We want to add a bench book press to the range: ornate, in the leafy style of about 1900, worked with two hands from above. It's for hand binders and restorers who press one book at a time and leave it shut overnight. Reckon on 1,000 a year. It has to take anything from a single folded section up to a book of 200 x 250 mm and 60 mm thick. Spines often run 3 mm thicker than the fore edge across the 200 mm, and the press should still grip evenly. With 100 N from each hand I want at least 5 kN on the book, and it must stay there with the hands off. Somebody strong will heave 250 N with each hand, closing or opening, and that mustn't break it.

It lives on a wooden bench under a shelf, so stay within 450 x 400 mm and 500 mm high, wide open and in use. One person carries it, so 30 kg at most. It stands loose for light work; for hard pressing people will fix it down with ordinary 6 mm wood screws. Owners should be able to regrease it and change whatever wears, with one simple tool.

We have our own foundry for iron, brass and aluminium, and a general machine shop that turns, mills, drills, grinds, broaches and welds. Local firms do forging, heat treatment, plating and painting, and the usual merchants supply bar, plate and fasteners.

---

**Force, and keeping it there**

The press must give full force at any thickness from nearly nothing to 60 mm, then hold it overnight. A toggle lever is quick, but it peaks at one height and would need a screw to set that height. So a screw does the whole job. Two side screws would leave the middle clear, but they rarely turn equally and would rack the platen. I take one central screw.

The thread is square, 26 mm outside, single start, 8 mm lead. On the 23.7 mm mean contact diameter the lead angle is atan(8/(π x 23.7)) = 6.1°. That locks alone only above a friction of 0.107, which greased steel on bronze may not reach. I therefore give the screw a ball-faced foot in a bronze seat, whose drag acts at about 10 mm radius. At a friction of 0.10 the thread turns back with about 0.1 N m per kN and the foot resists with 1.0. The pair holds down to about 0.06. A two-start thread of 16 mm lead would halve the turns, but it turns back with 1.3 N m per kN and lets go. The grease must be plain lithium, without graphite, MoS2 or PTFE.

Tightening takes 3.9 N m per kN at a friction of 0.12 and 4.6 at 0.15. Hands 280 mm apart give 2 x 100 N x 0.14 m = 28 N m, so 7.1 to 6.1 kN. Hands only 200 mm apart would give 20 / 4.6 = 4.3 kN, too little. The handle is 325 mm long, with its full grip at that radius.

At 250 N a hand the torque is 70 N m. With a friction of 0.10 that makes 20 kN on the book, or 21 kN of pull when someone opens hard against the upper stop. These are my strength cases.

**An arch that comes off the bed**

Two steel columns and a crossbar would be strong enough, but the ornament would have to be stuck on. Castings carry it for nothing. Arch and bed in one casting would leave the bed to be milled under a hub only 112 mm above it. So a separate yoke stands on two ears of the base, drawn down by M14 studs at 280 mm centres.

At 20 kN the crown sees up to 20 x 280 / 4 = 1,400 N m, with its top in tension. The hub is 48 mm across with a 33 mm bore, which leaves 7.5 mm walls about 104 mm deep: roughly 50 MPa nominal. I estimate a local peak near 150 MPa. That is too much for grey iron in tension, so the yoke is ductile iron, EN-GJS-500-7. Base, platen and handle stay in grey iron, EN-GJL-250.

A solid bed of 241 x 283 x 55 mm would weigh 27 kg by itself. The base is hollow below, with an 8 mm deck and two 8 mm main ribs running towards the ears. Deck, ribs and skirt together have a section modulus of roughly 20,000 mm³, so the same 1,400 N m gives about 70 MPa.

The platen is 225 x 280 mm, 7 mm thick at the edge and rising to a 37 mm boss. Forked lugs slide on a rib inside each leg and stop it turning. The ribs stay as cast, so each fork has 1 mm of play on either flank.

**Hanging the platen on a screw that enters from above**

The screw's 26 mm shoulder carries the handle and can't pass the nut, so the screw goes in from above. Everything below its thread must clear the nut's 21.4 mm bore: the foot is 20 mm, the shank 20.5 mm. No closed ring can get between foot and shank, so a ring in two halves lies in a 16 mm neck there. A closed collar screws into the boss over the ring, M36 x 1.5, and its recess keeps the halves in. In pressing a centred book, the foot bears in the cup and the collar carries nothing. In opening, the ring lifts the collar and platen, after 0.7 mm of end play.

The foot bears on 236 mm² of bronze, 30 MPa at 7 kN. The cup can wear 1.5 mm before the ring meets it. The bore of the collar leaves the shank 0.35 mm of radial room, 14 mm above the centre of the ball, so the platen can tilt 1.4°.

The yoke is too wide for our lathe, so the female thread is cut in a bronze sleeve, pressed into the hub from below. Pressing drives it against its shoulder. It stands 0.5 mm proud, and the collar stops on it: a hard opening pull then closes within the sleeve and can't draw it out.

**Making a thousand**

Base, yoke, platen and handle are sand cast, with 2° of draft and 3 mm of stock on cut faces. The base is cast bed down, with a hanging core for the hollow. The yoke parts on the plane of the arch, so every leaf and bead must draw to front or back. The handle parts lengthwise. Soles and hub bore are cut in one set-up, so that the screw stands square to the bed. Castings are enamelled with threads, seats and guides masked.

Screw (quenched and tempered 42CrMo4), sleeve and cup (phosphor bronze), finial and collar (free-cutting steel) are turned from bar. The ring halves are turned and milled from quenched and tempered 42CrMo4. Studs, washers and nuts are bought.

**Putting it together**

1. Press the sleeve into the hub and screw the studs into the feet with thread lock.
2. Run the greased screw down through the sleeve. Slide the collar up over the foot, lay the ring halves in the neck and let the collar down over them.
3. Drop the greased cup into the platen, bring the platen up between the legs and tighten the collar to 25 N m with a face pin spanner, without thread lock.
4. Set the yoke on the base, centre it in the 15.5 mm stud holes until the platen slides freely, and tighten the nuts to 60 N m from below.
5. Fit the handle on its square and the finial over it.

**Against the brief**

- Book size: met. The platen covers 225 x 280 mm, the ribs stand 233 mm apart, and the stroke is 70 mm.
- Thin work: the platen comes down to the bed. How closely the two milled faces meet is to be tested.
- Wedge-shaped books: met. 1.4° is 5 mm across 200 mm, and the cup is loose in its socket, so it can shift if the collar touches the shank early.
- 5 kN from 100 N a hand: met, with 6.1 kN at a friction of 0.15, and 5.4 kN if the hands slip in to 250 mm apart.
- Holding: missed as a book settles. By calculation the screw doesn't turn back down to a friction of 0.06, but the force drops as a book settles, until someone tightens again. Before release, disc springs must be added under the cup to follow the book down; overnight tests have to show how far. Over that travel the collar must still keep the ring halves in and leave the platen its tilt, and the yoke must rise by whatever the stack takes beyond the 10 mm of spare stroke.
- 250 N a hand: missed for a book off centre, otherwise to be tested. The screw bears it up to 15 mm out, but cup, collar and sleeve are still to be checked for the bending. At a friction of 0.10 the parts should bear it both ways if the book is centred. At 0.06, closing gives 27 kN and opening pulls 27.5, and I expect the ring's edge to yield locally, so ring and foot must be hardened where they meet before release. At 0.15 the ring drags on the collar with up to about 22 N m, against its 25.
- Room: met, 389 mm wide, 325 mm deep over the turning handle and 440 mm high when open.
- Mass: met, 24.4 kg.
- Bench fixing: met, with four 6.6 mm holes. Loose, the press turns on the bench at about 239 N x 0.3 x 0.17 m = 12 N m, or 3 kN.
- Upkeep: met for grease and the cup, as one spanner opens the collar. Missed for the sleeve, which needs a workshop press once it is worn. Before release it must become a sliding fit, with a lock that the same spanner opens and that holds the full 70 N m of the hands.

The main weak spot is work laid off centre. At 7 kN and 30 mm off the axis, the 20.5 mm shank may see 270 MPa, near the yield of C45. At 20 kN, 9 mm off the axis gives the same stress, and at the 27 kN of a friction of 0.06 it takes only 6 mm. Nobody lays a book that truly by eye, so the screw is of quenched and tempered 42CrMo4. At 650 MPa yield it bears 27 kN at 15 mm (27,000 x 15 / 846 + 82 = 561 MPa), with cup, collar and sleeve still to be checked for the bending. Books must still be centred as well as the eye allows: before release the bed must get marks to lay them by, and any part that fails that check must be made stronger. As-cast ribs may also leave single presses up to 1.5 mm of side play. The model doesn't yet have the changes due before release: it still has the pressed-in sleeve, and no disc springs under the cup, marks on the bed or local hardening on ring and foot.

design.py (build123d, millimetres) builds the pieces and their assembly, and ends with product, the parts list, where each made piece names the folder of its shop programs. Its other words: bodies: what moves as one, the first standing still; joins: how the copies of a body hold; joints: a tree, each at 0 in the pose drawn; loose: taken away before the rest moves; stops: copies that meet at the end of a range; loops: pins that close a linkage; order: each copy with the way it comes from, and how far; show: about six seconds of the product at work; prop: only held or worked on; yearly: how many are made in a year; spec: the ratings, loads, sizes and flows of such a product; lead: screwed in along its way; aside: pushed off its place meanwhile; tolerances: datums, sizes and fits that matter, by piece.

FILE: design.py
"""Ornate cast iron book press: a square-thread screw in an arched yoke drives a platen on to the bed."""
from math import acos, asin, atan2, cos, degrees, radians, sin, tan

from build123d import *


DRAFT = 2
SLOPE = tan(radians(DRAFT))
CHAMFER, EDGE_BREAK = 0.5, 1  # on turned pieces; on the milled edges that hands and books meet
STOCK = 3  # cast on where a face is machined
UP = (Align.CENTER, Align.CENTER, Align.MIN)
DOWN = (Align.CENTER, Align.CENTER, Align.MAX)

# Base. The moulding is (distance outside the bed's outline, height).
BED_W, BED_L, BED_Z, BED_R, NOOK_R = 241, 283, 55, 4, 19
EARS_W, EAR_L, FOOT_OUT = 357, 63, 16
MOULDING = [(15.5, 11), (14.5, 12), (13, 12), (8.5, 18), (6, 46), (3.5, 46), (1.5, 51.5), (0.2, 52)]
BEAD_ROWS, BEAD_PITCH = [(9.3, 11.7, 5), (1, 45.7, 4.8)], 11  # distance out, height, radius
LUG_X, LUG_Y, LUG_R, LUG_H, BENCH_HOLE = 146, 57, 9, 10, 6.6  # for bench screws of 6
DECK, RIM_W, RECESS_SLOPE, POCKET_OUT, POCKET_R, POCKET_BLEND = 8, 7, 30, 1, 12, 5  # the hollow underside
MAIN_RIB, RIB, RIB_Z, CROSS_RIB_X, END_RIB_X = 8, 5, 9, 85, 40  # the main ribs run from ear to ear
LEG_X = 140
STUD, STUD_HOLE, STUD_L, STUD_IN = 14, 15.5, 60, 22  # M14 studs
SEAT_D, SEAT_Z = 34, 38  # bosses for the stud nuts
WASHER_D, WASHER_BORE, WASHER_T, STUD_NUT_AF, STUD_NUT_H = 28, 15, 2.5, 21, 12.8  # ISO 7089 and ISO 4032, M14

# Yoke, from the soles of its feet. Outlines are (x, z) in three-point arcs; turned shapes are (radius, z), a list being a curve.
RIM_T, RIM_R = 24, 3.5
ARCH = [(10, 204.5), (50, 202.5), (82, 187), (91, 184.5), (101, 187), (134, 155), (156, 111), (157, 92), (154, 75),
        (140, 70), (126, 75), (108, 111), (70, 121.5), (46, 127), (10, 116)]
PANEL = [(18, 198.5), (52, 195), (82, 179.5), (88, 177), (95, 177.5), (126, 149), (143.5, 106), (139, 97.5), (131, 100.5),
         (105, 128.5), (68, 131), (45, 137), (18, 128)]
WEB = [(29, 191), (52, 187.5), (80, 173.5), (86, 171), (92, 170.5), (119, 145), (137, 111), (135.5, 108), (132.5, 109.5),
       (105, 135.5), (68, 138), (46, 143.5), (29, 139)]
PANEL_LEVELS = [(20, -0.3), (9.8, 0.05), (9, 0.4), (5, 1)]  # distance from the parting, share of the way from PANEL to WEB
HUB_Z0, HUB_MID, HUB_Z1, HUB_R = 112, 164, 216, 24
HUB = [(18.5, HUB_Z0), [(19.5, 114), (22, 115), (23, 117)], [(23.5, 118), (25.5, 119), (26, 120.5)], (24.5, 121.5), (24.5, 128),
       [(25, 128.5), (26, 129.5), (25, 130.5)], (HUB_R, 132), (HUB_R, 158), (25, 159.5), (23, 161), (23, 167), (25, 168.5), (HUB_R, 170),
       (HUB_R, 196), (25, 198), (25, 204.5), [(27, 205), (28, 206), (27, 207.5)], [(26, 208), (24, 212), (20, 213.5)],
       [(18.5, 214), (18, 215.2), (17, HUB_Z1)]]
HUB_BEADS = [(124.7, 24.5, 3.1, 15, 4), (HUB_MID, 23, 3.4, 18, 3), (201.3, 25.5, 3, 14, 4)]  # z, ring, radius, degrees apart, beads each side
HUB_LEAF_ANGLES, FLUTE_FROM, FLUTE_W = (-48, -16, 16, 48), 6.5, 4
FLUTES = [(-10, 26), (0, 31.5), (10, 26)]  # degrees from the middle of a leaf, reach from the middle of the hub
DART_ANGLES, DART_REACH, DART_W = (-32, 0, 32), (26.5, 31.5), 4.5  # small tongues between the tips of the leaves
PLINTH_W, PLINTH_H, PLINTH_R = 54, 8.5, 2
LEG = [(25, 6), [(25, 9), (23, 15), (18, 19)], [(18, 19), (21, 25), (22, 33), (19.5, 47), (17.5, 58), (18, 72), (18.3, 86), (16, 101), (8, 114)]]
GADROON_ANGLES, GADROON_ENDS, GADROON_W = (0, 24, 48, 70), [(24.8, 9), (18.5, 18.5)], 9.5
GUIDE_X, GUIDE_TOP = 116.5, 105
# The rib stays as cast, on a flat inside the leg; the fork clears its nose, its gussets and the flat by 2.5 or more
GUIDE_T, GUSSET, FLAT_X, FLAT_TOP = 10, 1.5, 124, 84
CUSP_X, CUSP = 70.5, [(1.5, 112.5), [(1.6, 112.6), (4, 118), (9, 123)], (9, 127)]
RELIEF = 2
LEG_LEAVES = [((0, 20.5), (0, 42), 3), ((0, 43), (0, 60), 2.5), ((2, 21), (9.5, 33), 4.5), ((2, 29), (9.5, 41), 4.5), ((2, 38), (7.5, 50), 4),
              ((8.5, 47), (3, 60), 3.5), ((11.5, 22), (12, 41), 3), ((11.5, 42), (10, 61), 3),
              ((14, 23), (19.5, 36), 4.5), ((14, 33), (18, 46), 4), ((13.5, 44), (15.5, 58), 3.5)]
LEG_BEADS = [(10, 15, 65, 4.5), (-10, 15, 65, 4.5), (19.5, 2, 66, 3.7), (0, 16, 76, 4.5)]  # curled tips: x, y, z, radius
RIM_BEADS = [(115, 11, 168, 3.5), (131, 12, 150, 4), (145, 12, 126, 3.7), (88, 11, 127, 3), (113, 12, 115, 4),
             (123, 13.5, 159, 3), (149, 14.5, 112, 3), (99, 13, 122.5, 2.8), (120, 14, 105, 3), (127, 17.5, 95, 3.3)]
# Leaves that lie across the parting: root, tip, width, thickness.
HUSKS = [((117, 163), (106, 190), 11, 21), ((104, 183), (115.5, 189.5), 8, 14),
         ((130, 149), (111, 174), 11, 30), ((146, 125), (128, 156), 12, 32), ((152, 100), (143, 134), 11, 32),
         ((108, 117), (82, 128), 8, 29), ((125, 99), (107, 121), 10, 32), ((136, 78), (121, 106), 11, 39), ((141, 72), (150, 106), 15, 42),
         ((157.5, 20), (156.5, 57), 13.5, 15)]
HUB_HOLE, STUD_DRILL, STUD_DRILL_L, STUD_TAP_L = 28, 12, 32, 26

# Square thread 26 x 8, right hand.
THREAD_D, ROOT_D, LEAD, GROOVE, THREAD_PLAY = 26, 21, 8, 4.15, 0.4
# The yoke is too wide for the lathe, so its female thread is cut in a bronze sleeve
NUT_D, NUT_L, NUT_FIT, NUT_LEAD_IN = 33, 56, 0.07, 3
NUT_TAPER_L, NUT_TAPER, MOUTH_L, MOUTH = 2, 15, 1, 30  # lead-ins of the press fit on the sleeve and in the hub: length, degrees
NUT_PROUD = 0.5  # the collar stops against the sleeve, so opening hard can't draw it out of the hub

# Screw, from its foot.
# The foot is ball-faced and turns in a bronze cup; thread and cup together hold the load at any friction from 0.06 up
FOOT_D, FOOT_R, FOOT_H = 20, 12, 8.5
# A split ring in a neck above the foot carries the platen, and bears the screw's whole pull against the upper stop
SPLIT_D, SPLIT_BORE, SPLIT_T, SPLIT_GAP = 27, 16.5, 5, 1
NECK_D, NECK_L = 16, SPLIT_T + 0.2
SHANK_D, THREAD_Z0, THREAD_Z1, SHOULDER_Z, HANDLE_Z, GROOVE_Z = 20.5, 36, 207, 217, 224, 36.5
SQUARE, SQUARE_PLAY, SQUARE_L, SQUARE_PILOT, SQUARE_LEAD_IN = 16, 0.1, 35, 16.5, 3.5
TIP_D, TIP_PITCH, TIP_L, TIP_CORE, THREAD_RELIEF = 10, 1, 13, 8.5, 2.65  # M10 x 1

# Platen, from its face.
PLATEN_W, PLATEN_L, PLATEN_R, EDGE_T, EDGE_R = 225, 280, 3, 7, 1.2
CROWN_W, CROWN_L, CROWN_Z = 100, 130, 16
BOSS_D, BOSS_Z, BOSS_BLEND = 55, 37, 10
FORK_X0, FORK_X1, FORK_W, FORK_H, FORK_BEVEL = 92, 121, 28, 11, 3.5
GUIDE_PLAY, NOTCH_X, NOTCH_R = 1, 112, 3.5
SOCKET_D, SOCKET_Z, SOCKET_TAP_L = 34.5, 13, 14  # holds the cup and its grease, and is tapped for the collar

# Thrust cup, from its underside
CUP_D, CUP_H, CUP_FLOOR, CUP_BORE, GREASE_HOLE = 34, 10, 3, 20.4, 10

# Collar, from its seat on the boss: a closed cap that screws in over the split ring and lifts the platen by it.
COLLAR_D, COLLAR_T, COLLAR_R, COLLAR_RINGS, RING_STEP = 56.5, 5, 1.5, (13, 24), 0.5
SPIGOT_D, SPIGOT_PITCH, SPIGOT_CORE, SPIGOT_LEAD_IN, COLLAR_BORE, END_PLAY = 36, 1.5, 33.7, 1, 21.2, 0.7  # M36 x 1.5
SPIGOT_L, RECESS_D = 10, SPLIT_D + 0.5  # a recess in the spigot keeps the ring's halves in the neck
RECESS_Z = SOCKET_Z + CUP_FLOOR + FOOT_H + SPLIT_T + END_PLAY - BOSS_Z
# A face pin spanner with pins of 4 tightens it; four holes, as the legs leave under half a turn of swing
PIN_HOLES, PIN_HOLE_D, PIN_CIRCLE = 4, 4.2, 42

# Handle, from its middle. The arm is (radius, x).
HANDLE_L, HANDLE_H, HANDLE_TURN = 325, 38, -9
BELLY_R, GRIP_R = 23, 16.5
BELLY = [(BELLY_R * cos(radians(a)), BELLY_R * sin(radians(a))) for a in (-30, 0, 30)]
GRIP_END = [(GRIP_R * cos(radians(a)), HANDLE_L / 2 - GRIP_R * (1 - sin(radians(a)))) for a in (0, 45, 90)]
KNOB = [[BELLY[-1], (20, 13), (18, 14.5)], [(17.5, 15), (17, 17.5), (15, HANDLE_H / 2)]]
ARM = [[(14, 13), (11.8, 22), (11, 32)], (11, 51), (10.2, 52), (10.2, 60), [(10.5, 60.5), (12.2, 62.5), (11, 64.5)], (11.3, 73),
       [(10.5, 75), (10.8, 87), (12, 102), (15.3, 130), (16.3, 140), GRIP_END[0]], GRIP_END]
ARM_LEAVES = [((26, 0), (36, 0), 5), ((38, 0), (50, 0), 5.5), ((37, 1), (37, 8.5), 5), ((37, -1), (37, -8.5), 5),
              *[((65.5, z), (74.5, z), 4) for z in (-8, -4.3, 0, 4.3, 8)]]
ARM_CHEVRON = [((40.5, 8.5 * side), (50.5, 2.5 * side), 2.5) for side in (1, -1)]
CUFF_EDGE_LEAVES = [((65.5, z), (74.5, z), 3.5, 5) for z in (-10.5, 10.5)]
# A quarter of the scrollwork on the hub, round its middle leaf
HUB_SCROLLS = [((1, 5.5), (6.5, 9.5), 3), ((4.5, 1), (5.5, 6.5), 3), ((7.5, 8.5), (13.5, 7), 3), ((8, 1), (11, 6), 3), ((12, 1), (16.5, 4.5), 3)]
HUB_CARTOUCHE = ((0, -5), (0, 5), 5.5)

# Finial, from its seat.
FINIAL_AF, FINIAL_HEX_H, FINIAL_D, FINIAL_H, BALL_D, FINIAL_TURN = 27, 11, 31, 36, 16, -13
COVE, STEM_R, STEM_BLEND = [(11, 12.5), (5.5, 15.5)], 3.2, 2.5
FINIAL_DRILL, FINIAL_DRILL_L, FINIAL_TAP_L = 9, 14, 12.5

# The book that is being pressed.
BOOK_W, BOOK_L, BOOK_T, BOARD_T, SPINE_R = 200, 282, 23, 3, 9

PLATEN_AT = BED_Z + BOOK_T
COLLAR_AT = PLATEN_AT + BOSS_Z
SCREW_AT = PLATEN_AT + SOCKET_Z + CUP_FLOOR
NUT_AT = BED_Z + HUB_Z0 - NUT_PROUD
NUT_SEAT_L = NUT_L - NUT_PROUD
NUT_TURN = HANDLE_TURN + 360 * (NUT_AT - SCREW_AT - GROOVE_Z - LEAD / 2) / LEAD % 360  # its teeth lie in the screw's grooves
LIFT = NUT_AT - COLLAR_AT - COLLAR_T + RING_STEP  # the collar's inner ring enters the sleeve's lead-in


def turned(profile, plane=Plane.XZ):
    """A solid about the plane's y axis, from (radius, height) corners, arcs of three points and splines of more."""
    runs = [run if isinstance(run, list) else [run] for run in profile]
    runs = [[(0, runs[0][0][1])], *runs, [(0, runs[-1][-1][1])]]
    with BuildPart() as part:
        with BuildSketch(plane):
            with BuildLine():
                for run, following in zip(runs, runs[1:] + runs[:1]):
                    if len(run) == 3:
                        ThreePointArc(*run)
                    elif len(run) > 3:
                        Spline(*run)
                    if Vector(run[-1]) != Vector(following[0]):
                        Line(run[-1], following[0])
            make_face()
        revolve(axis=Axis(plane.origin, plane.y_dir))
    return part.part


def dome(diameter, z=0):
    """The arc of the foot's ball face, from its pole at height z out to that diameter."""
    edge = asin(diameter / 2 / FOOT_R)
    return [(FOOT_R * sin(a), z + FOOT_R * (1 - cos(a))) for a in (0, edge / 2, edge)]


def arcs(points):
    """A face bounded by a chain of three-point arcs and one closing line."""
    with BuildSketch() as sketch:
        with BuildLine():
            for k in range(0, len(points) - 2, 2):
                ThreePointArc(*points[k:k + 3])
            Line(points[-1], points[0])
        make_face()
    return sketch.sketch


def ellipsoid(centre, along, across, depth):
    """An ellipsoid from three half axes, the last of them along y, which is the way the pattern draws."""
    rows = [[*row] for row in zip((0, depth, 0), across, along, centre)]
    return Solid.make_sphere(1).transform_geometry(Matrix(rows + [[0, 0, 0, 1]]))


def husk(root, tip, width, thickness):
    """A plump leaf that lies across the parting."""
    a, b = Vector(root[0], 0, root[1]), Vector(tip[0], 0, tip[1])
    return ellipsoid((a + b) / 2, (b - a) / 2, (b - a).cross(Vector(0, 1, 0)).normalized() * width / 2, thickness / 2)


def relief(leaves, ground, height=RELIEF):
    """Rounded leaves (root, tip, width) on the front and back of a turned shape, with no undercut."""
    def hit(x, z):
        return ground.find_intersection_points(Axis((x, -50, z), (0, 1, 0)))[0]
    front = []
    for root, tip, width in leaves:
        (a, _), (b, _) = hit(*root), hit(*tip)
        top, normal = hit((a.X + b.X) / 2, (a.Z + b.Z) / 2)
        centre = (a + b) / 2 + Vector(0, 0.4 / abs(normal.Y), 0)
        across = (b - a).cross(normal).normalized() * -width / 2
        front.append(ellipsoid(centre, (b - a) / 2, across, centre.Y - top.Y + height / abs(normal.Y) ** 0.5))
    return front + [leaf.mirror(Plane.XZ) for leaf in front]


def both_sides(leaves):
    """The leaves and their mirror images about x = 0."""
    return leaves + [((-a[0], a[1]), (-b[0], b[1]), w) for a, b, w in leaves if a[0] or b[0]]


def bead(x, y, z, r):
    """A bead on front and back, drawn out to the parting so that it leaves the sand."""
    cap = [(r * cos(radians(a)), y + r * sin(radians(a))) for a in (DRAFT, 45, 90)]
    waist = (cap[0][0] + cap[0][1] * SLOPE, 0)
    return turned([[(u, -v) for u, v in cap[::-1]], waist, cap], Plane((x, 0, z), x_dir=(0, 0, 1), z_dir=(-1, 0, 0)))


def thread_grooves(inner, outer, z0, z1):
    """The square groove of a right-hand thread, turn by turn; it crosses +x at z0."""
    with BuildPart() as turn:
        with BuildLine():
            Helix(LEAD, LEAD, (inner + outer) / 4)
        with BuildSketch(Plane.XZ):
            with Locations(((inner + outer) / 4, 0)):
                Rectangle((outer - inner) / 2, GROOVE)
        sweep(is_frenet=True)
    return [Pos(0, 0, z0 + k * LEAD) * turn.part for k in range(round((z1 - z0) / LEAD))]


def base_outline(out, z):
    """The bed with its ears, grown by out, at height z."""
    with BuildSketch(Plane.XY.offset(z)) as sketch:
        Rectangle(BED_W + 2 * out, BED_L + 2 * out)
        Rectangle(EARS_W + 2 * out, EAR_L + 2 * out)
        fillet(sketch.vertices().sort_by_distance((0, 0))[4:], BED_R + out)
        fillet(sketch.vertices().filter_by(lambda v: abs(v.X) < EARS_W / 2 - NOOK_R and abs(v.Y) < BED_L / 2 - NOOK_R), NOOK_R - out)
    return sketch.sketch.face()


def bead_row(out, z, r):
    """Beads at even steps round the base."""
    quarter = Wire((base_outline(out, z).outer_wire() & Solid.make_box(EARS_W, BED_L, BED_Z)).edges())
    count = round(quarter.length / BEAD_PITCH)
    steps = [(k + 0.5) / count for k in range(count)]
    beads = [Plane(quarter @ t, x_dir=(0, 0, -1), z_dir=quarter % t) * Solid.make_sphere(r) for t in steps]
    beads += [b.mirror(Plane.YZ) for b in beads]
    return beads + [b.mirror(Plane.XZ) for b in beads]


def base_hollow():
    """The room under the bed: a shallow recess inside the rim, and pockets between the ribs."""
    room_w, room_l, room_ears, room_ear = (size + 2 * POCKET_OUT for size in (BED_W, BED_L, EARS_W, EAR_L))
    with BuildPart() as part:
        with BuildSketch(Plane.XY.offset(RIB_Z)) as plan:
            Rectangle(room_w, room_l)
            Rectangle(room_ears, room_ear)
            with GridLocations(0, room_ear + MAIN_RIB, 1, 2):
                Rectangle(room_w, MAIN_RIB, mode=Mode.SUBTRACT)
            with GridLocations(CROSS_RIB_X, 0, 3, 1):
                Rectangle(RIB, room_ear, mode=Mode.SUBTRACT)
            with GridLocations(2 * END_RIB_X, (room_l + room_ear) / 2, 2, 2):
                Rectangle(RIB, (room_l - room_ear) / 2, mode=Mode.SUBTRACT)
            fillet(plan.vertices(), POCKET_R)
        extrude(amount=BED_Z - DECK - RIB_Z, taper=DRAFT)
        with Locations((0, 0, SEAT_Z - STOCK)), GridLocations(2 * LEG_X, 0, 2, 1):
            Cone(SEAT_D / 2, SEAT_D / 2 + 2, BED_Z - SEAT_Z, align=UP, mode=Mode.SUBTRACT)
        fillet(part.edges().group_by(Axis.Z)[-1], POCKET_BLEND)
        extrude(base_outline(FOOT_OUT - RIM_W, -STOCK), amount=RIB_Z + STOCK, taper=RECESS_SLOPE)
    return part.part


def make_base(as_cast=False):
    steps = [(FOOT_OUT + STOCK * SLOPE, -STOCK), *MOULDING, (-STOCK * SLOPE, BED_Z + STOCK)]
    with BuildPart() as part:
        for (out0, z0), (out1, z1) in zip(steps, steps[1:]):
            if z1 > z0:
                extrude(base_outline(out0, z0), amount=z1 - z0, taper=degrees(atan2(out0 - out1, z1 - z0)))
        with BuildSketch(Plane.XY.offset(-STOCK)):
            RectangleRounded(2 * (LUG_X + LUG_R), 2 * (LUG_Y + LUG_R), LUG_R)
        extrude(amount=LUG_H + STOCK, taper=DRAFT)
        if not as_cast:
            split(bisect_by=Plane.XY)
            split(bisect_by=Plane.XY.offset(BED_Z), keep=Keep.BOTTOM)
            levels = part.edges().group_by(Axis.Z)
            chamfer(levels[0] + levels[-1], EDGE_BREAK)
            with GridLocations(2 * LEG_X, 0, 2, 1):
                Cylinder(SEAT_D / 2 + 5, SEAT_Z, align=UP, mode=Mode.SUBTRACT)
                Hole(STUD_HOLE / 2)
            with GridLocations(2 * LUG_X, 2 * LUG_Y, 2, 2):
                Hole(BENCH_HOLE / 2)
        add([b for row in BEAD_ROWS for b in bead_row(*row)])
        add(base_hollow(), mode=Mode.SUBTRACT)
    return part.part


def panel(side):
    """The sunk panel on one face of the arch: a step, then a slope down to the web."""
    with BuildPart() as part:
        for y, t in PANEL_LEVELS:
            with BuildSketch(Plane.XZ.offset(side * y)):
                add(arcs([(a + (c - a) * t, b + (d - b) * t) for (a, b), (c, d) in zip(PANEL, WEB)]))
        loft(ruled=True)
    return part.part


def leg_ornament(leg):
    """Gadroons round the foot, acanthus leaves on the bulb, and their curled tips."""
    gadroons = [(*[(r * sin(radians(a)), z) for r, z in GADROON_ENDS], GADROON_W) for a in GADROON_ANGLES]
    return relief(both_sides(gadroons + LEG_LEAVES), leg) + [bead(*b) for b in LEG_BEADS]


def yoke_half(as_cast):
    """One side of the arch, with its leg, plinth and guide rib."""
    leg = turned(LEG)
    with BuildPart() as part:
        with BuildSketch(Plane.XZ):
            add(arcs(ARCH))
        extrude(amount=RIM_T / 2, taper=DRAFT, both=True)
        faces = part.faces().sort_by(Axis.Y)
        fillet(faces[0].edges() + faces[-1].edges(), RIM_R)
        add([Pos(LEG_X, 0, 0) * leg, Pos(CUSP_X, 0, 0) * turned(CUSP)])
        add([panel(1), panel(-1)], mode=Mode.SUBTRACT)
        with BuildPart() as plinth:
            with BuildSketch(Plane.XZ):
                with Locations((LEG_X, -STOCK - 1)):
                    Rectangle(PLINTH_W + 1, PLINTH_H + STOCK + 1.5, align=UP[1:])
            extrude(amount=PLINTH_W / 2, taper=DRAFT, both=True)
            fillet(plinth.edges().filter_by(lambda e: e.center().Z > 0 and abs(e.center().Y) > 1), PLINTH_R)
        add([husk(*leaf) for leaf in HUSKS] + [bead(*b) for b in RIM_BEADS] + [Pos(LEG_X, 0, 0) * o for o in leg_ornament(leg)])
        with BuildSketch(Plane.XY.offset(-2 * STOCK)):  # room for the platen's fork
            edge = FLAT_X + PLINTH_W * SLOPE
            Polygon((0, -PLINTH_W), (edge, -PLINTH_W), (FLAT_X, 0), (edge, PLINTH_W), (0, PLINTH_W), align=None)
        extrude(amount=FLAT_TOP + 2 * STOCK, mode=Mode.SUBTRACT)
        with BuildSketch(Plane.XY.offset(-STOCK)):  # guide rib, with gussets at its root
            flank, root = GUIDE_T / 2, FLAT_X + 1
            side = [(GUIDE_X + flank * SLOPE, flank), (root - GUSSET, flank), (root, flank + GUSSET), (root + GUSSET, flank + GUSSET)]
            Polygon((GUIDE_X, 0), *[(x, -y) for x, y in side], *side[::-1], align=None)
        extrude(amount=GUIDE_TOP + STOCK)
        if not as_cast:
            with BuildPart(mode=Mode.SUBTRACT), Locations((LEG_X, 0, 0)):
                Box(2 * PLINTH_W, 2 * PLINTH_W, 2 * STOCK, align=DOWN)
                Cylinder(STUD / 2, STUD_TAP_L, align=UP)
                Cylinder(STUD_DRILL / 2, STUD_DRILL_L, align=UP)
    return part.part

def yoke_hub():
    """The hub, with three rings of beads and two rows of fluted leaves."""
    flutes = [(HUB_R * sin(radians(angle + turn)), way, reach) for angle in HUB_LEAF_ANGLES for way in (1, -1) for turn, reach in FLUTES]
    leaves = [((x, HUB_MID + way * FLUTE_FROM), (x, HUB_MID + way * reach), FLUTE_W) for x, way, reach in flutes]
    leaves += [(*[(HUB_R * sin(radians(angle)), HUB_MID + way * reach) for reach in DART_REACH], DART_W) for angle in DART_ANGLES for way in (1, -1)]
    beads = [bead(ring * sin(radians(k * step)), ring * cos(radians(k * step)), z, r) for z, ring, r, step, n in HUB_BEADS for k in range(-n, n + 1)]
    hub = turned([(12, HUB_Z0 - STOCK - 0.5), (18, HUB_Z0 - STOCK), *HUB, (16.5, HUB_Z1 + STOCK), (12, HUB_Z1 + STOCK + 0.5)])
    with BuildPart() as part:
        add([hub, *relief(leaves, hub), *beads])
    return part.part

def make_yoke(as_cast=False):
    half = yoke_half(as_cast)
    with BuildPart() as part:
        add([yoke_hub(), half, half.mirror(Plane.YZ)])
        if not as_cast:
            mouth = NUT_D / 2 + MOUTH_L * tan(radians(MOUTH))
            add(turned([(HUB_R, HUB_Z0 - 2 * STOCK), (HUB_R, HUB_Z0), (mouth, HUB_Z0), (NUT_D / 2, HUB_Z0 + MOUTH_L), (NUT_D / 2, HUB_Z0 + NUT_SEAT_L),
                        (HUB_HOLE / 2, HUB_Z0 + NUT_SEAT_L), (HUB_HOLE / 2, HUB_Z1), (HUB_R, HUB_Z1), (HUB_R, HUB_Z1 + 2 * STOCK)]), mode=Mode.SUBTRACT)
    return part.part


def make_platen(as_cast=False):
    with BuildPart() as part:
        with BuildSketch(Plane.XY.offset(-STOCK)):
            RectangleRounded(PLATEN_W + 2 * STOCK * SLOPE, PLATEN_L + 2 * STOCK * SLOPE, PLATEN_R)
        extrude(amount=EDGE_T + STOCK, taper=DRAFT)
        with BuildSketch(Plane.XY.offset(CROWN_Z), mode=Mode.PRIVATE) as crown:
            RectangleRounded(CROWN_W, CROWN_L, PLATEN_R)
        loft([part.faces().sort_by(Axis.Z)[-1], crown.sketch.face()], ruled=True)
        fillet(part.edges().filter_by_position(Axis.Z, EDGE_T - 0.01, EDGE_T + 0.01), EDGE_R)
        with BuildSketch(Plane.XY.offset(CROWN_Z)):
            Circle(BOSS_D / 2)
        extrude(amount=BOSS_Z + STOCK - CROWN_Z, taper=DRAFT)
        fillet(part.edges().filter_by(GeomType.CIRCLE).filter_by(lambda e: abs(e.radius - BOSS_D / 2) < 0.01), BOSS_BLEND)
        with BuildPart() as forks:
            for z, less in ((-STOCK, 0), (EDGE_T - 1, 0.4), (FORK_H, FORK_BEVEL)):
                with BuildSketch(Plane.XY.offset(z)), Locations((FORK_X1 + STOCK, 0)):
                    Ellipse(FORK_X1 + STOCK - FORK_X0 - less, FORK_W / 2 - less)
            loft(ruled=True)
            split(bisect_by=Plane((FORK_X1 + STOCK, 0, -STOCK), z_dir=(-1, 0, -SLOPE)) if as_cast else Plane((FORK_X1, 0, 0), z_dir=(-1, 0, 0)))
            mirror(about=Plane.YZ)
        if not as_cast:
            split(bisect_by=Plane.XY)
            split(bisect_by=Plane.XY.offset(BOSS_Z), keep=Keep.BOTTOM)
            with BuildSketch():
                with GridLocations(2 * FORK_X1, 0, 2, 1):
                    RectangleRounded(2 * (FORK_X1 - NOTCH_X), GUIDE_T + 2 * GUIDE_PLAY, NOTCH_R)
            extrude(amount=CROWN_Z, mode=Mode.SUBTRACT)
            chamfer(part.edges().group_by(Axis.Z)[0], EDGE_BREAK)
            with Locations((0, 0, BOSS_Z)):
                CounterBoreHole(SOCKET_D / 2, SPIGOT_D / 2, SOCKET_TAP_L, BOSS_Z - SOCKET_Z)
    return part.part


def make_screw_nut():
    bore, outside = ROOT_D + THREAD_PLAY, (NUT_D + NUT_FIT) / 2
    end = outside - NUT_TAPER_L * tan(radians(NUT_TAPER))
    with BuildPart() as part:
        add(turned([(end, 0), (outside, NUT_TAPER_L), (outside, NUT_L - NUT_TAPER_L), (end, NUT_L)]))
        Hole(bore / 2)
        chamfer(part.edges().filter_by(GeomType.CIRCLE).group_by(SortBy.RADIUS)[0], NUT_LEAD_IN)
        add(thread_grooves(bore - 1, THREAD_D + THREAD_PLAY, -LEAD, NUT_L + LEAD), mode=Mode.SUBTRACT)
    return part.part


def screw_profile():
    """Foot, neck, shank, thread, run-out, shoulder, square and threaded tip."""
    neck, top = FOOT_H + NECK_L, HANDLE_Z + SQUARE_L
    return [dome(FOOT_D), (FOOT_D / 2, FOOT_H), (NECK_D / 2, FOOT_H), (NECK_D / 2, neck), (SHANK_D / 2, neck),
            (SHANK_D / 2, THREAD_Z0 - 1), (THREAD_D / 2, THREAD_Z0 + 1), (THREAD_D / 2, THREAD_Z1 - 1), (SHANK_D / 2, THREAD_Z1 + 1),
            (SHANK_D / 2, SHOULDER_Z), (THREAD_D / 2, SHOULDER_Z), (THREAD_D / 2, HANDLE_Z), (ROOT_D / 2, HANDLE_Z),
            (ROOT_D / 2, top - SQUARE_LEAD_IN), (ROOT_D / 2 - SQUARE_LEAD_IN, top), (TIP_CORE / 2, top), (TIP_CORE / 2, top + THREAD_RELIEF),
            (TIP_D / 2, top + THREAD_RELIEF), (TIP_D / 2, top + TIP_L - 1), (TIP_D / 2 - 1, top + TIP_L)]


def make_screw():
    with BuildPart() as part:
        add(turned(screw_profile()))
        add(thread_grooves(ROOT_D, THREAD_D + 1, GROOVE_Z - LEAD, THREAD_Z1 + LEAD / 2), mode=Mode.SUBTRACT)
        with BuildSketch(Plane.XY.offset(HANDLE_Z)):
            Circle(THREAD_D)
            Rectangle(SQUARE - SQUARE_PLAY, SQUARE - SQUARE_PLAY, mode=Mode.SUBTRACT)
        extrude(amount=SQUARE_L, mode=Mode.SUBTRACT)
    return part.part


def make_collar():
    rings = [(r + RING_STEP * j, COLLAR_T - RING_STEP * (k + j)) for k, r in enumerate(COLLAR_RINGS) for j in (0, 1)]
    with BuildPart() as part:
        add(turned([(SPIGOT_D / 2 - SPIGOT_LEAD_IN, -SPIGOT_L), (SPIGOT_D / 2, SPIGOT_LEAD_IN - SPIGOT_L), (SPIGOT_D / 2, -THREAD_RELIEF),
                    (SPIGOT_CORE / 2, -THREAD_RELIEF), (SPIGOT_CORE / 2, 0), (COLLAR_D / 2, 0), (COLLAR_D / 2, rings[-1][1]), *rings[::-1]]))
        fillet(part.edges().filter_by(GeomType.CIRCLE).group_by(SortBy.RADIUS)[-1].sort_by(Axis.Z)[-1], COLLAR_R)
        Hole(COLLAR_BORE / 2)
        with Locations((0, 0, RECESS_Z)):
            Cylinder(RECESS_D / 2, SPIGOT_L, align=DOWN, mode=Mode.SUBTRACT)
        with PolarLocations(PIN_CIRCLE / 2, PIN_HOLES):
            Hole(PIN_HOLE_D / 2)
    return part.part


def make_thrust_cup():
    seat = dome(CUP_BORE, CUP_FLOOR)
    with BuildPart() as part:
        Cylinder(CUP_D / 2, CUP_H, align=UP)
        chamfer(part.edges().filter_by(GeomType.CIRCLE), CHAMFER)
        add(turned([seat, (CUP_BORE / 2, CUP_H - CHAMFER), (CUP_BORE / 2 + CHAMFER, CUP_H)]), mode=Mode.SUBTRACT)
        Hole(GREASE_HOLE / 2)
    return part.part


def make_handle(as_cast=False):
    upper = [*KNOB, (14.5, HANDLE_H / 2 + STOCK), (0, HANDLE_H / 2 + STOCK + 0.5)]
    lower = [[(r, -z) for r, z in run[::-1]] if isinstance(run, list) else (run[0], -run[1]) for run in upper[::-1]]
    hub = turned([*lower, BELLY, *upper])
    scrolls = both_sides(HUB_SCROLLS + [((a[0], -a[1]), (b[0], -b[1]), w) for a, b, w in HUB_SCROLLS])
    shank = turned(ARM, Plane((0, 0, 0), x_dir=(0, 0, 1), z_dir=(0, 1, 0)))
    with BuildPart() as arm:
        add([shank, *relief(ARM_LEAVES, shank), *relief(ARM_CHEVRON, shank, RELIEF / 2), *[husk(*leaf) for leaf in CUFF_EDGE_LEAVES]])
    with BuildPart() as part:
        add([hub, *relief([HUB_CARTOUCHE, *scrolls], hub, RELIEF * 0.7)])
        add([arm.part, arm.part.mirror(Plane.YZ)])
        if not as_cast:
            Box(2 * HANDLE_L, HANDLE_L, HANDLE_H, mode=Mode.INTERSECT)
            with BuildSketch():
                Rectangle(SQUARE, SQUARE)
                Circle(SQUARE_PILOT / 2)
            extrude(amount=HANDLE_H, both=True, mode=Mode.SUBTRACT)
    return part.part


def finial_outline():
    """Half the section of the finial: hexagon, step, cove and ball."""
    stem = degrees(acos(2 * STEM_R / BALL_D))
    with BuildSketch(Plane.XZ) as sketch:
        with BuildLine():
            ball = CenterArc((0, FINIAL_H - BALL_D / 2), BALL_D / 2, -stem, 90 + stem)
            ThreePointArc(*COVE, ball @ 0)
            Polyline(ball @ 1, (0, 0), (FINIAL_D / 2, 0), (FINIAL_D / 2, FINIAL_HEX_H - 1), (FINIAL_AF / 2 - 0.5, FINIAL_HEX_H), (COVE[0][0], FINIAL_HEX_H), COVE[0])
        make_face()
        fillet(sketch.vertices().sort_by(Axis.Y)[-2], STEM_BLEND)
    return sketch.sketch


def make_finial():
    with BuildPart() as part:
        revolve(finial_outline(), axis=Axis.Z)
        with BuildSketch():
            Circle(FINIAL_D)
            RegularPolygon(FINIAL_AF / 2, 6, major_radius=False, mode=Mode.SUBTRACT)
        extrude(amount=FINIAL_HEX_H, mode=Mode.SUBTRACT)
        Cylinder(TIP_D / 2, FINIAL_TAP_L, align=UP, mode=Mode.SUBTRACT)
        Cylinder(FINIAL_DRILL / 2, FINIAL_DRILL_L, align=UP, mode=Mode.SUBTRACT)
    return part.part


def make_stud():
    with BuildPart() as part:
        Cylinder(STUD / 2, STUD_L, align=DOWN)
    return part.part


def make_washer():
    with BuildPart() as part:
        Cylinder(WASHER_D / 2, WASHER_T, align=UP)
        Hole(WASHER_BORE / 2)
    return part.part


def make_stud_nut():
    with BuildPart() as part:
        with BuildSketch():
            RegularPolygon(STUD_NUT_AF / 2, 6, major_radius=False)
            Circle(STUD / 2, mode=Mode.SUBTRACT)
        extrude(amount=STUD_NUT_H)
    return part.part


def make_split_ring():
    """One half of the ring."""
    with BuildPart() as part:
        Cylinder(SPLIT_D / 2, SPLIT_T, align=UP)
        chamfer(part.edges().filter_by(GeomType.CIRCLE), CHAMFER)
        Hole(SPLIT_BORE / 2)
        split(bisect_by=Plane.YZ.offset(SPLIT_GAP / 2))
    return part.part


def make_book():
    with BuildPart() as part:
        Box(BOOK_W, BOOK_L, BOOK_T, align=UP)
        fillet(part.edges().filter_by(Axis.Y).group_by(Axis.X)[0], SPINE_R)
        with BuildSketch(Plane.XY.offset(BOARD_T)):
            with Locations((2 * BOARD_T, 0)):
                Rectangle(BOOK_W, BOOK_L)
            Rectangle(BOOK_W - 2 * BOARD_T, BOOK_L - 2 * BOARD_T, mode=Mode.SUBTRACT)
        extrude(amount=BOOK_T - 2 * BOARD_T, mode=Mode.SUBTRACT)
    return part.part


if __name__ == "__main__":
    stud, washer, stud_nut, split_ring = make_stud(), make_washer(), make_stud_nut(), make_split_ring()
    assembly = Compound(children=[
        Location((0, 0, 0)) * make_base(),  # Base-1
        Location((0, 0, BED_Z)) * make_yoke(),  # Yoke-1
        Location((0, 0, NUT_AT), NUT_TURN) * make_screw_nut(),  # Screw nut-1
        Location((0, 0, SCREW_AT), HANDLE_TURN) * make_screw(),  # Screw-1
        Location((0, 0, SCREW_AT + HANDLE_Z + HANDLE_H / 2), HANDLE_TURN) * make_handle(),  # Handle-1
        Location((0, 0, SCREW_AT + HANDLE_Z + HANDLE_H), FINIAL_TURN) * make_finial(),  # Finial-1
        Location((0, 0, PLATEN_AT)) * make_platen(),  # Platen-1
        Location((0, 0, PLATEN_AT + SOCKET_Z)) * make_thrust_cup(),  # Thrust cup-1
        Location((0, 0, COLLAR_AT)) * make_collar(),  # Collar-1
        *[Location((0, 0, SCREW_AT + FOOT_H), turn) * split_ring for turn in (0, 180)],  # Split ring
        *[Location((x, 0, BED_Z + STUD_IN)) * stud for x in (-LEG_X, LEG_X)],  # Stud
        *[Location((x, 0, SEAT_Z - WASHER_T)) * washer for x in (-LEG_X, LEG_X)],  # Washer
        *[Location((x, 0, SEAT_Z - WASHER_T - STUD_NUT_H)) * stud_nut for x in (-LEG_X, LEG_X)],  # Stud nut
        Location((0, 0, BED_Z)) * make_book(),  # Book-1
    ])

TIP_Z = HANDLE_Z + SQUARE_L + TIP_L
SHUT, OPEN = -360 * BOOK_T / LEAD, 360 * LIFT / LEAD
product = {
    "name": "Cast iron book press",
    "yearly": 1000,
    "pieces": {
        # Grey iron is EN-GJL-250. The yoke is EN-GJS-500-7, as both hands at full force would overstrain a grey iron hub
        "Base": {"folder": "base", "material": "cast iron", "finish": "#3d2a20 paint"},
        "Yoke": {"folder": "yoke", "material": "ductile iron", "finish": "#3d2a20 paint",
                 "threads": [{"male": False, "d": STUD, "pitch": STUD - STUD_DRILL, "from": [x, 0, 0], "to": [x, 0, STUD_TAP_L]} for x in (-LEG_X, LEG_X)]},
        "Platen": {"folder": "platen", "material": "cast iron", "finish": "black paint",
                   "threads": [{"male": False, "d": SPIGOT_D, "pitch": SPIGOT_PITCH, "from": [0, 0, BOSS_Z], "to": [0, 0, BOSS_Z - SOCKET_TAP_L]}]},
        "Handle": {"folder": "handle", "material": "cast iron", "finish": "#2b2320 paint"},
        # Quenched and tempered, as both hands at full force could bend a C45 screw on a book 6 mm off centre
        "Screw": {"folder": "screw", "material": "alloy steel 42CrMo4", "finish": "blackened steel",
                  "threads": [{"male": True, "d": TIP_D, "pitch": TIP_PITCH, "from": [0, 0, TIP_Z], "to": [0, 0, TIP_Z - TIP_L + THREAD_RELIEF]}]},
        "Screw nut": {"folder": "screw_nut", "material": "phosphor bronze", "finish": "bronze"},
        "Finial": {"folder": "finial", "material": "free-cutting steel 11SMnPb30", "finish": "blackened steel",
                   "threads": [{"male": False, "d": TIP_D, "pitch": TIP_PITCH, "from": [0, 0, 0], "to": [0, 0, FINIAL_TAP_L]}]},
        "Collar": {"folder": "collar", "material": "free-cutting steel 11SMnPb30", "finish": "nickel",
                   "threads": [{"male": True, "d": SPIGOT_D, "pitch": SPIGOT_PITCH, "from": [0, 0, -SPIGOT_L], "to": [0, 0, -THREAD_RELIEF]}]},
        # Sleeve and cup are packed with plain lithium grease; graphite, MoS2 or PTFE would weaken the screw's hold
        "Thrust cup": {"folder": "thrust_cup", "material": "phosphor bronze", "finish": "bronze"},
        "Split ring": {"folder": "split_ring", "material": "alloy steel 42CrMo4", "finish": "blackened steel"},
        # The collar is tightened to 25 N m without thread lock, so that the same spanner opens it for greasing
        # Finial (15 N m) and studs (4.8, nuts at 60 N m) go in with thread lock, which is not listed as a join
        "Stud": {"bought": f"ROD M{STUD}x{STUD_L}"},
        "Washer": {"bought": f"ISO7089 M{STUD}"},
        "Stud nut": {"bought": f"ISO4032 M{STUD}"},
        "Book": {"bought": "hardback book", "prop": True, "material": "card", "grams": 900, "finish": "#9c2a44 paint"},
    },
    "bodies": {"frame": ["Base-1", "Yoke-1"], "screw": ["Screw-1", "Handle-1", "Finial-1", "Split ring-1", "Split ring-2"],
               "platen": ["Platen-1", "Collar-1", "Thrust cup-1"], "book": ["Book-1"]},
    "joins": [["Screw nut-1", "Yoke-1", "press"]],
    "joints": [
        {"name": "screw", "type": "screw", "on": "frame", "moves": "screw", "at": [0, 0, NUT_AT], "axis": [0, 0, 1], "pitch": LEAD, "range": [SHUT, OPEN]},
        {"name": "platen", "type": "slide", "on": "frame", "moves": "platen", "at": [0, 0, PLATEN_AT], "axis": [0, 0, 1], "range": [-BOOK_T, LIFT]},
        {"name": "book", "type": "slide", "on": "frame", "moves": "book", "at": [0, 0, BED_Z], "axis": [0, -1, 0], "range": [0, 300], "loose": True},
    ],
    "loops": [{"between": ["screw", "platen"], "at": [0, 0, SCREW_AT], "axis": [0, 0, 1]}],
    "stops": [{"joint": "screw", "at": SHUT, "between": ["Platen-1", "Base-1"]}, {"joint": "screw", "at": OPEN, "between": ["Collar-1", "Screw nut-1"]}],
    "order": [
        {"put": ["Base-1"]},
        {"group": "head", "steps": [
            {"put": ["Yoke-1"]},
            {"put": ["Screw nut-1"], "from": [0, 0, -1], "travel": 180},
            {"put": ["Stud-1", "Stud-2"], "from": [0, 0, -1], "travel": 30},
            {"put": ["Screw-1"], "from": [0, 0, 1], "travel": 180, "lead": LEAD, "at": [0, 0, NUT_AT]},
            {"put": ["Collar-1"], "from": [0, 0, -1], "travel": 30},
            {"put": ["Split ring-1"], "from": [1, 0, 0], "travel": 20, "aside": {"Collar-1": [0, 0, SPLIT_T]}},
            {"put": ["Split ring-2"], "from": [-1, 0, 0], "travel": 20, "aside": {"Collar-1": [0, 0, SPLIT_T]}},
            {"group": "platen", "steps": [{"put": ["Platen-1"]}, {"put": ["Thrust cup-1"], "from": [0, 0, 1], "travel": 30}]},
            {"put": ["@platen"], "from": [0, 0, -1], "travel": 110}]},
        {"put": ["@head"], "from": [0, 0, 1], "travel": 50},
        {"put": ["Washer-1", "Washer-2"], "from": [0, 0, -1], "travel": 45},
        {"put": ["Stud nut-1", "Stud nut-2"], "from": [0, 0, -1], "travel": 45},
        {"put": ["Handle-1"], "from": [0, 0, 1], "travel": 55},
        {"put": ["Finial-1"], "from": [0, 0, 1], "travel": 20},
        {"put": ["Book-1"], "from": [0, -1, 0], "travel": 300},
    ],
    "show": [{"move": {"screw": 1800}, "seconds": 2}, {"move": {"book": 120}, "seconds": 0.8}, {"move": {"book": 0}, "seconds": 0.8},
             {"move": {"screw": 0}, "seconds": 2.4}],
    # The sleeve is 0.038 to 0.07 tight in the hub.
    "tolerances": {"Yoke": {"features": [{"at": [0, 0, HUB_Z0 + NUT_L / 2], "d": NUT_D, "size": "H6"}]},
                   "Screw nut": {"features": [{"at": [(NUT_D + NUT_FIT) / 2, 0, NUT_L / 2], "size": "h6"}]}},
    # It stands by its weight up to about 12 N m. For its full force the user screws it to the bench through the four lugs.
    "spec": {"size": [389, 315, 392], "grams": 24400,
             "work": [{"drive": "screw", "by": "arm", "out": "platen", "travel": BOOK_T + LIFT, "newtons": 7000}],
             "loads": [{"joint": "screw", "newton_metres": 32}, {"joint": "platen", "newtons": 7000}]},
}
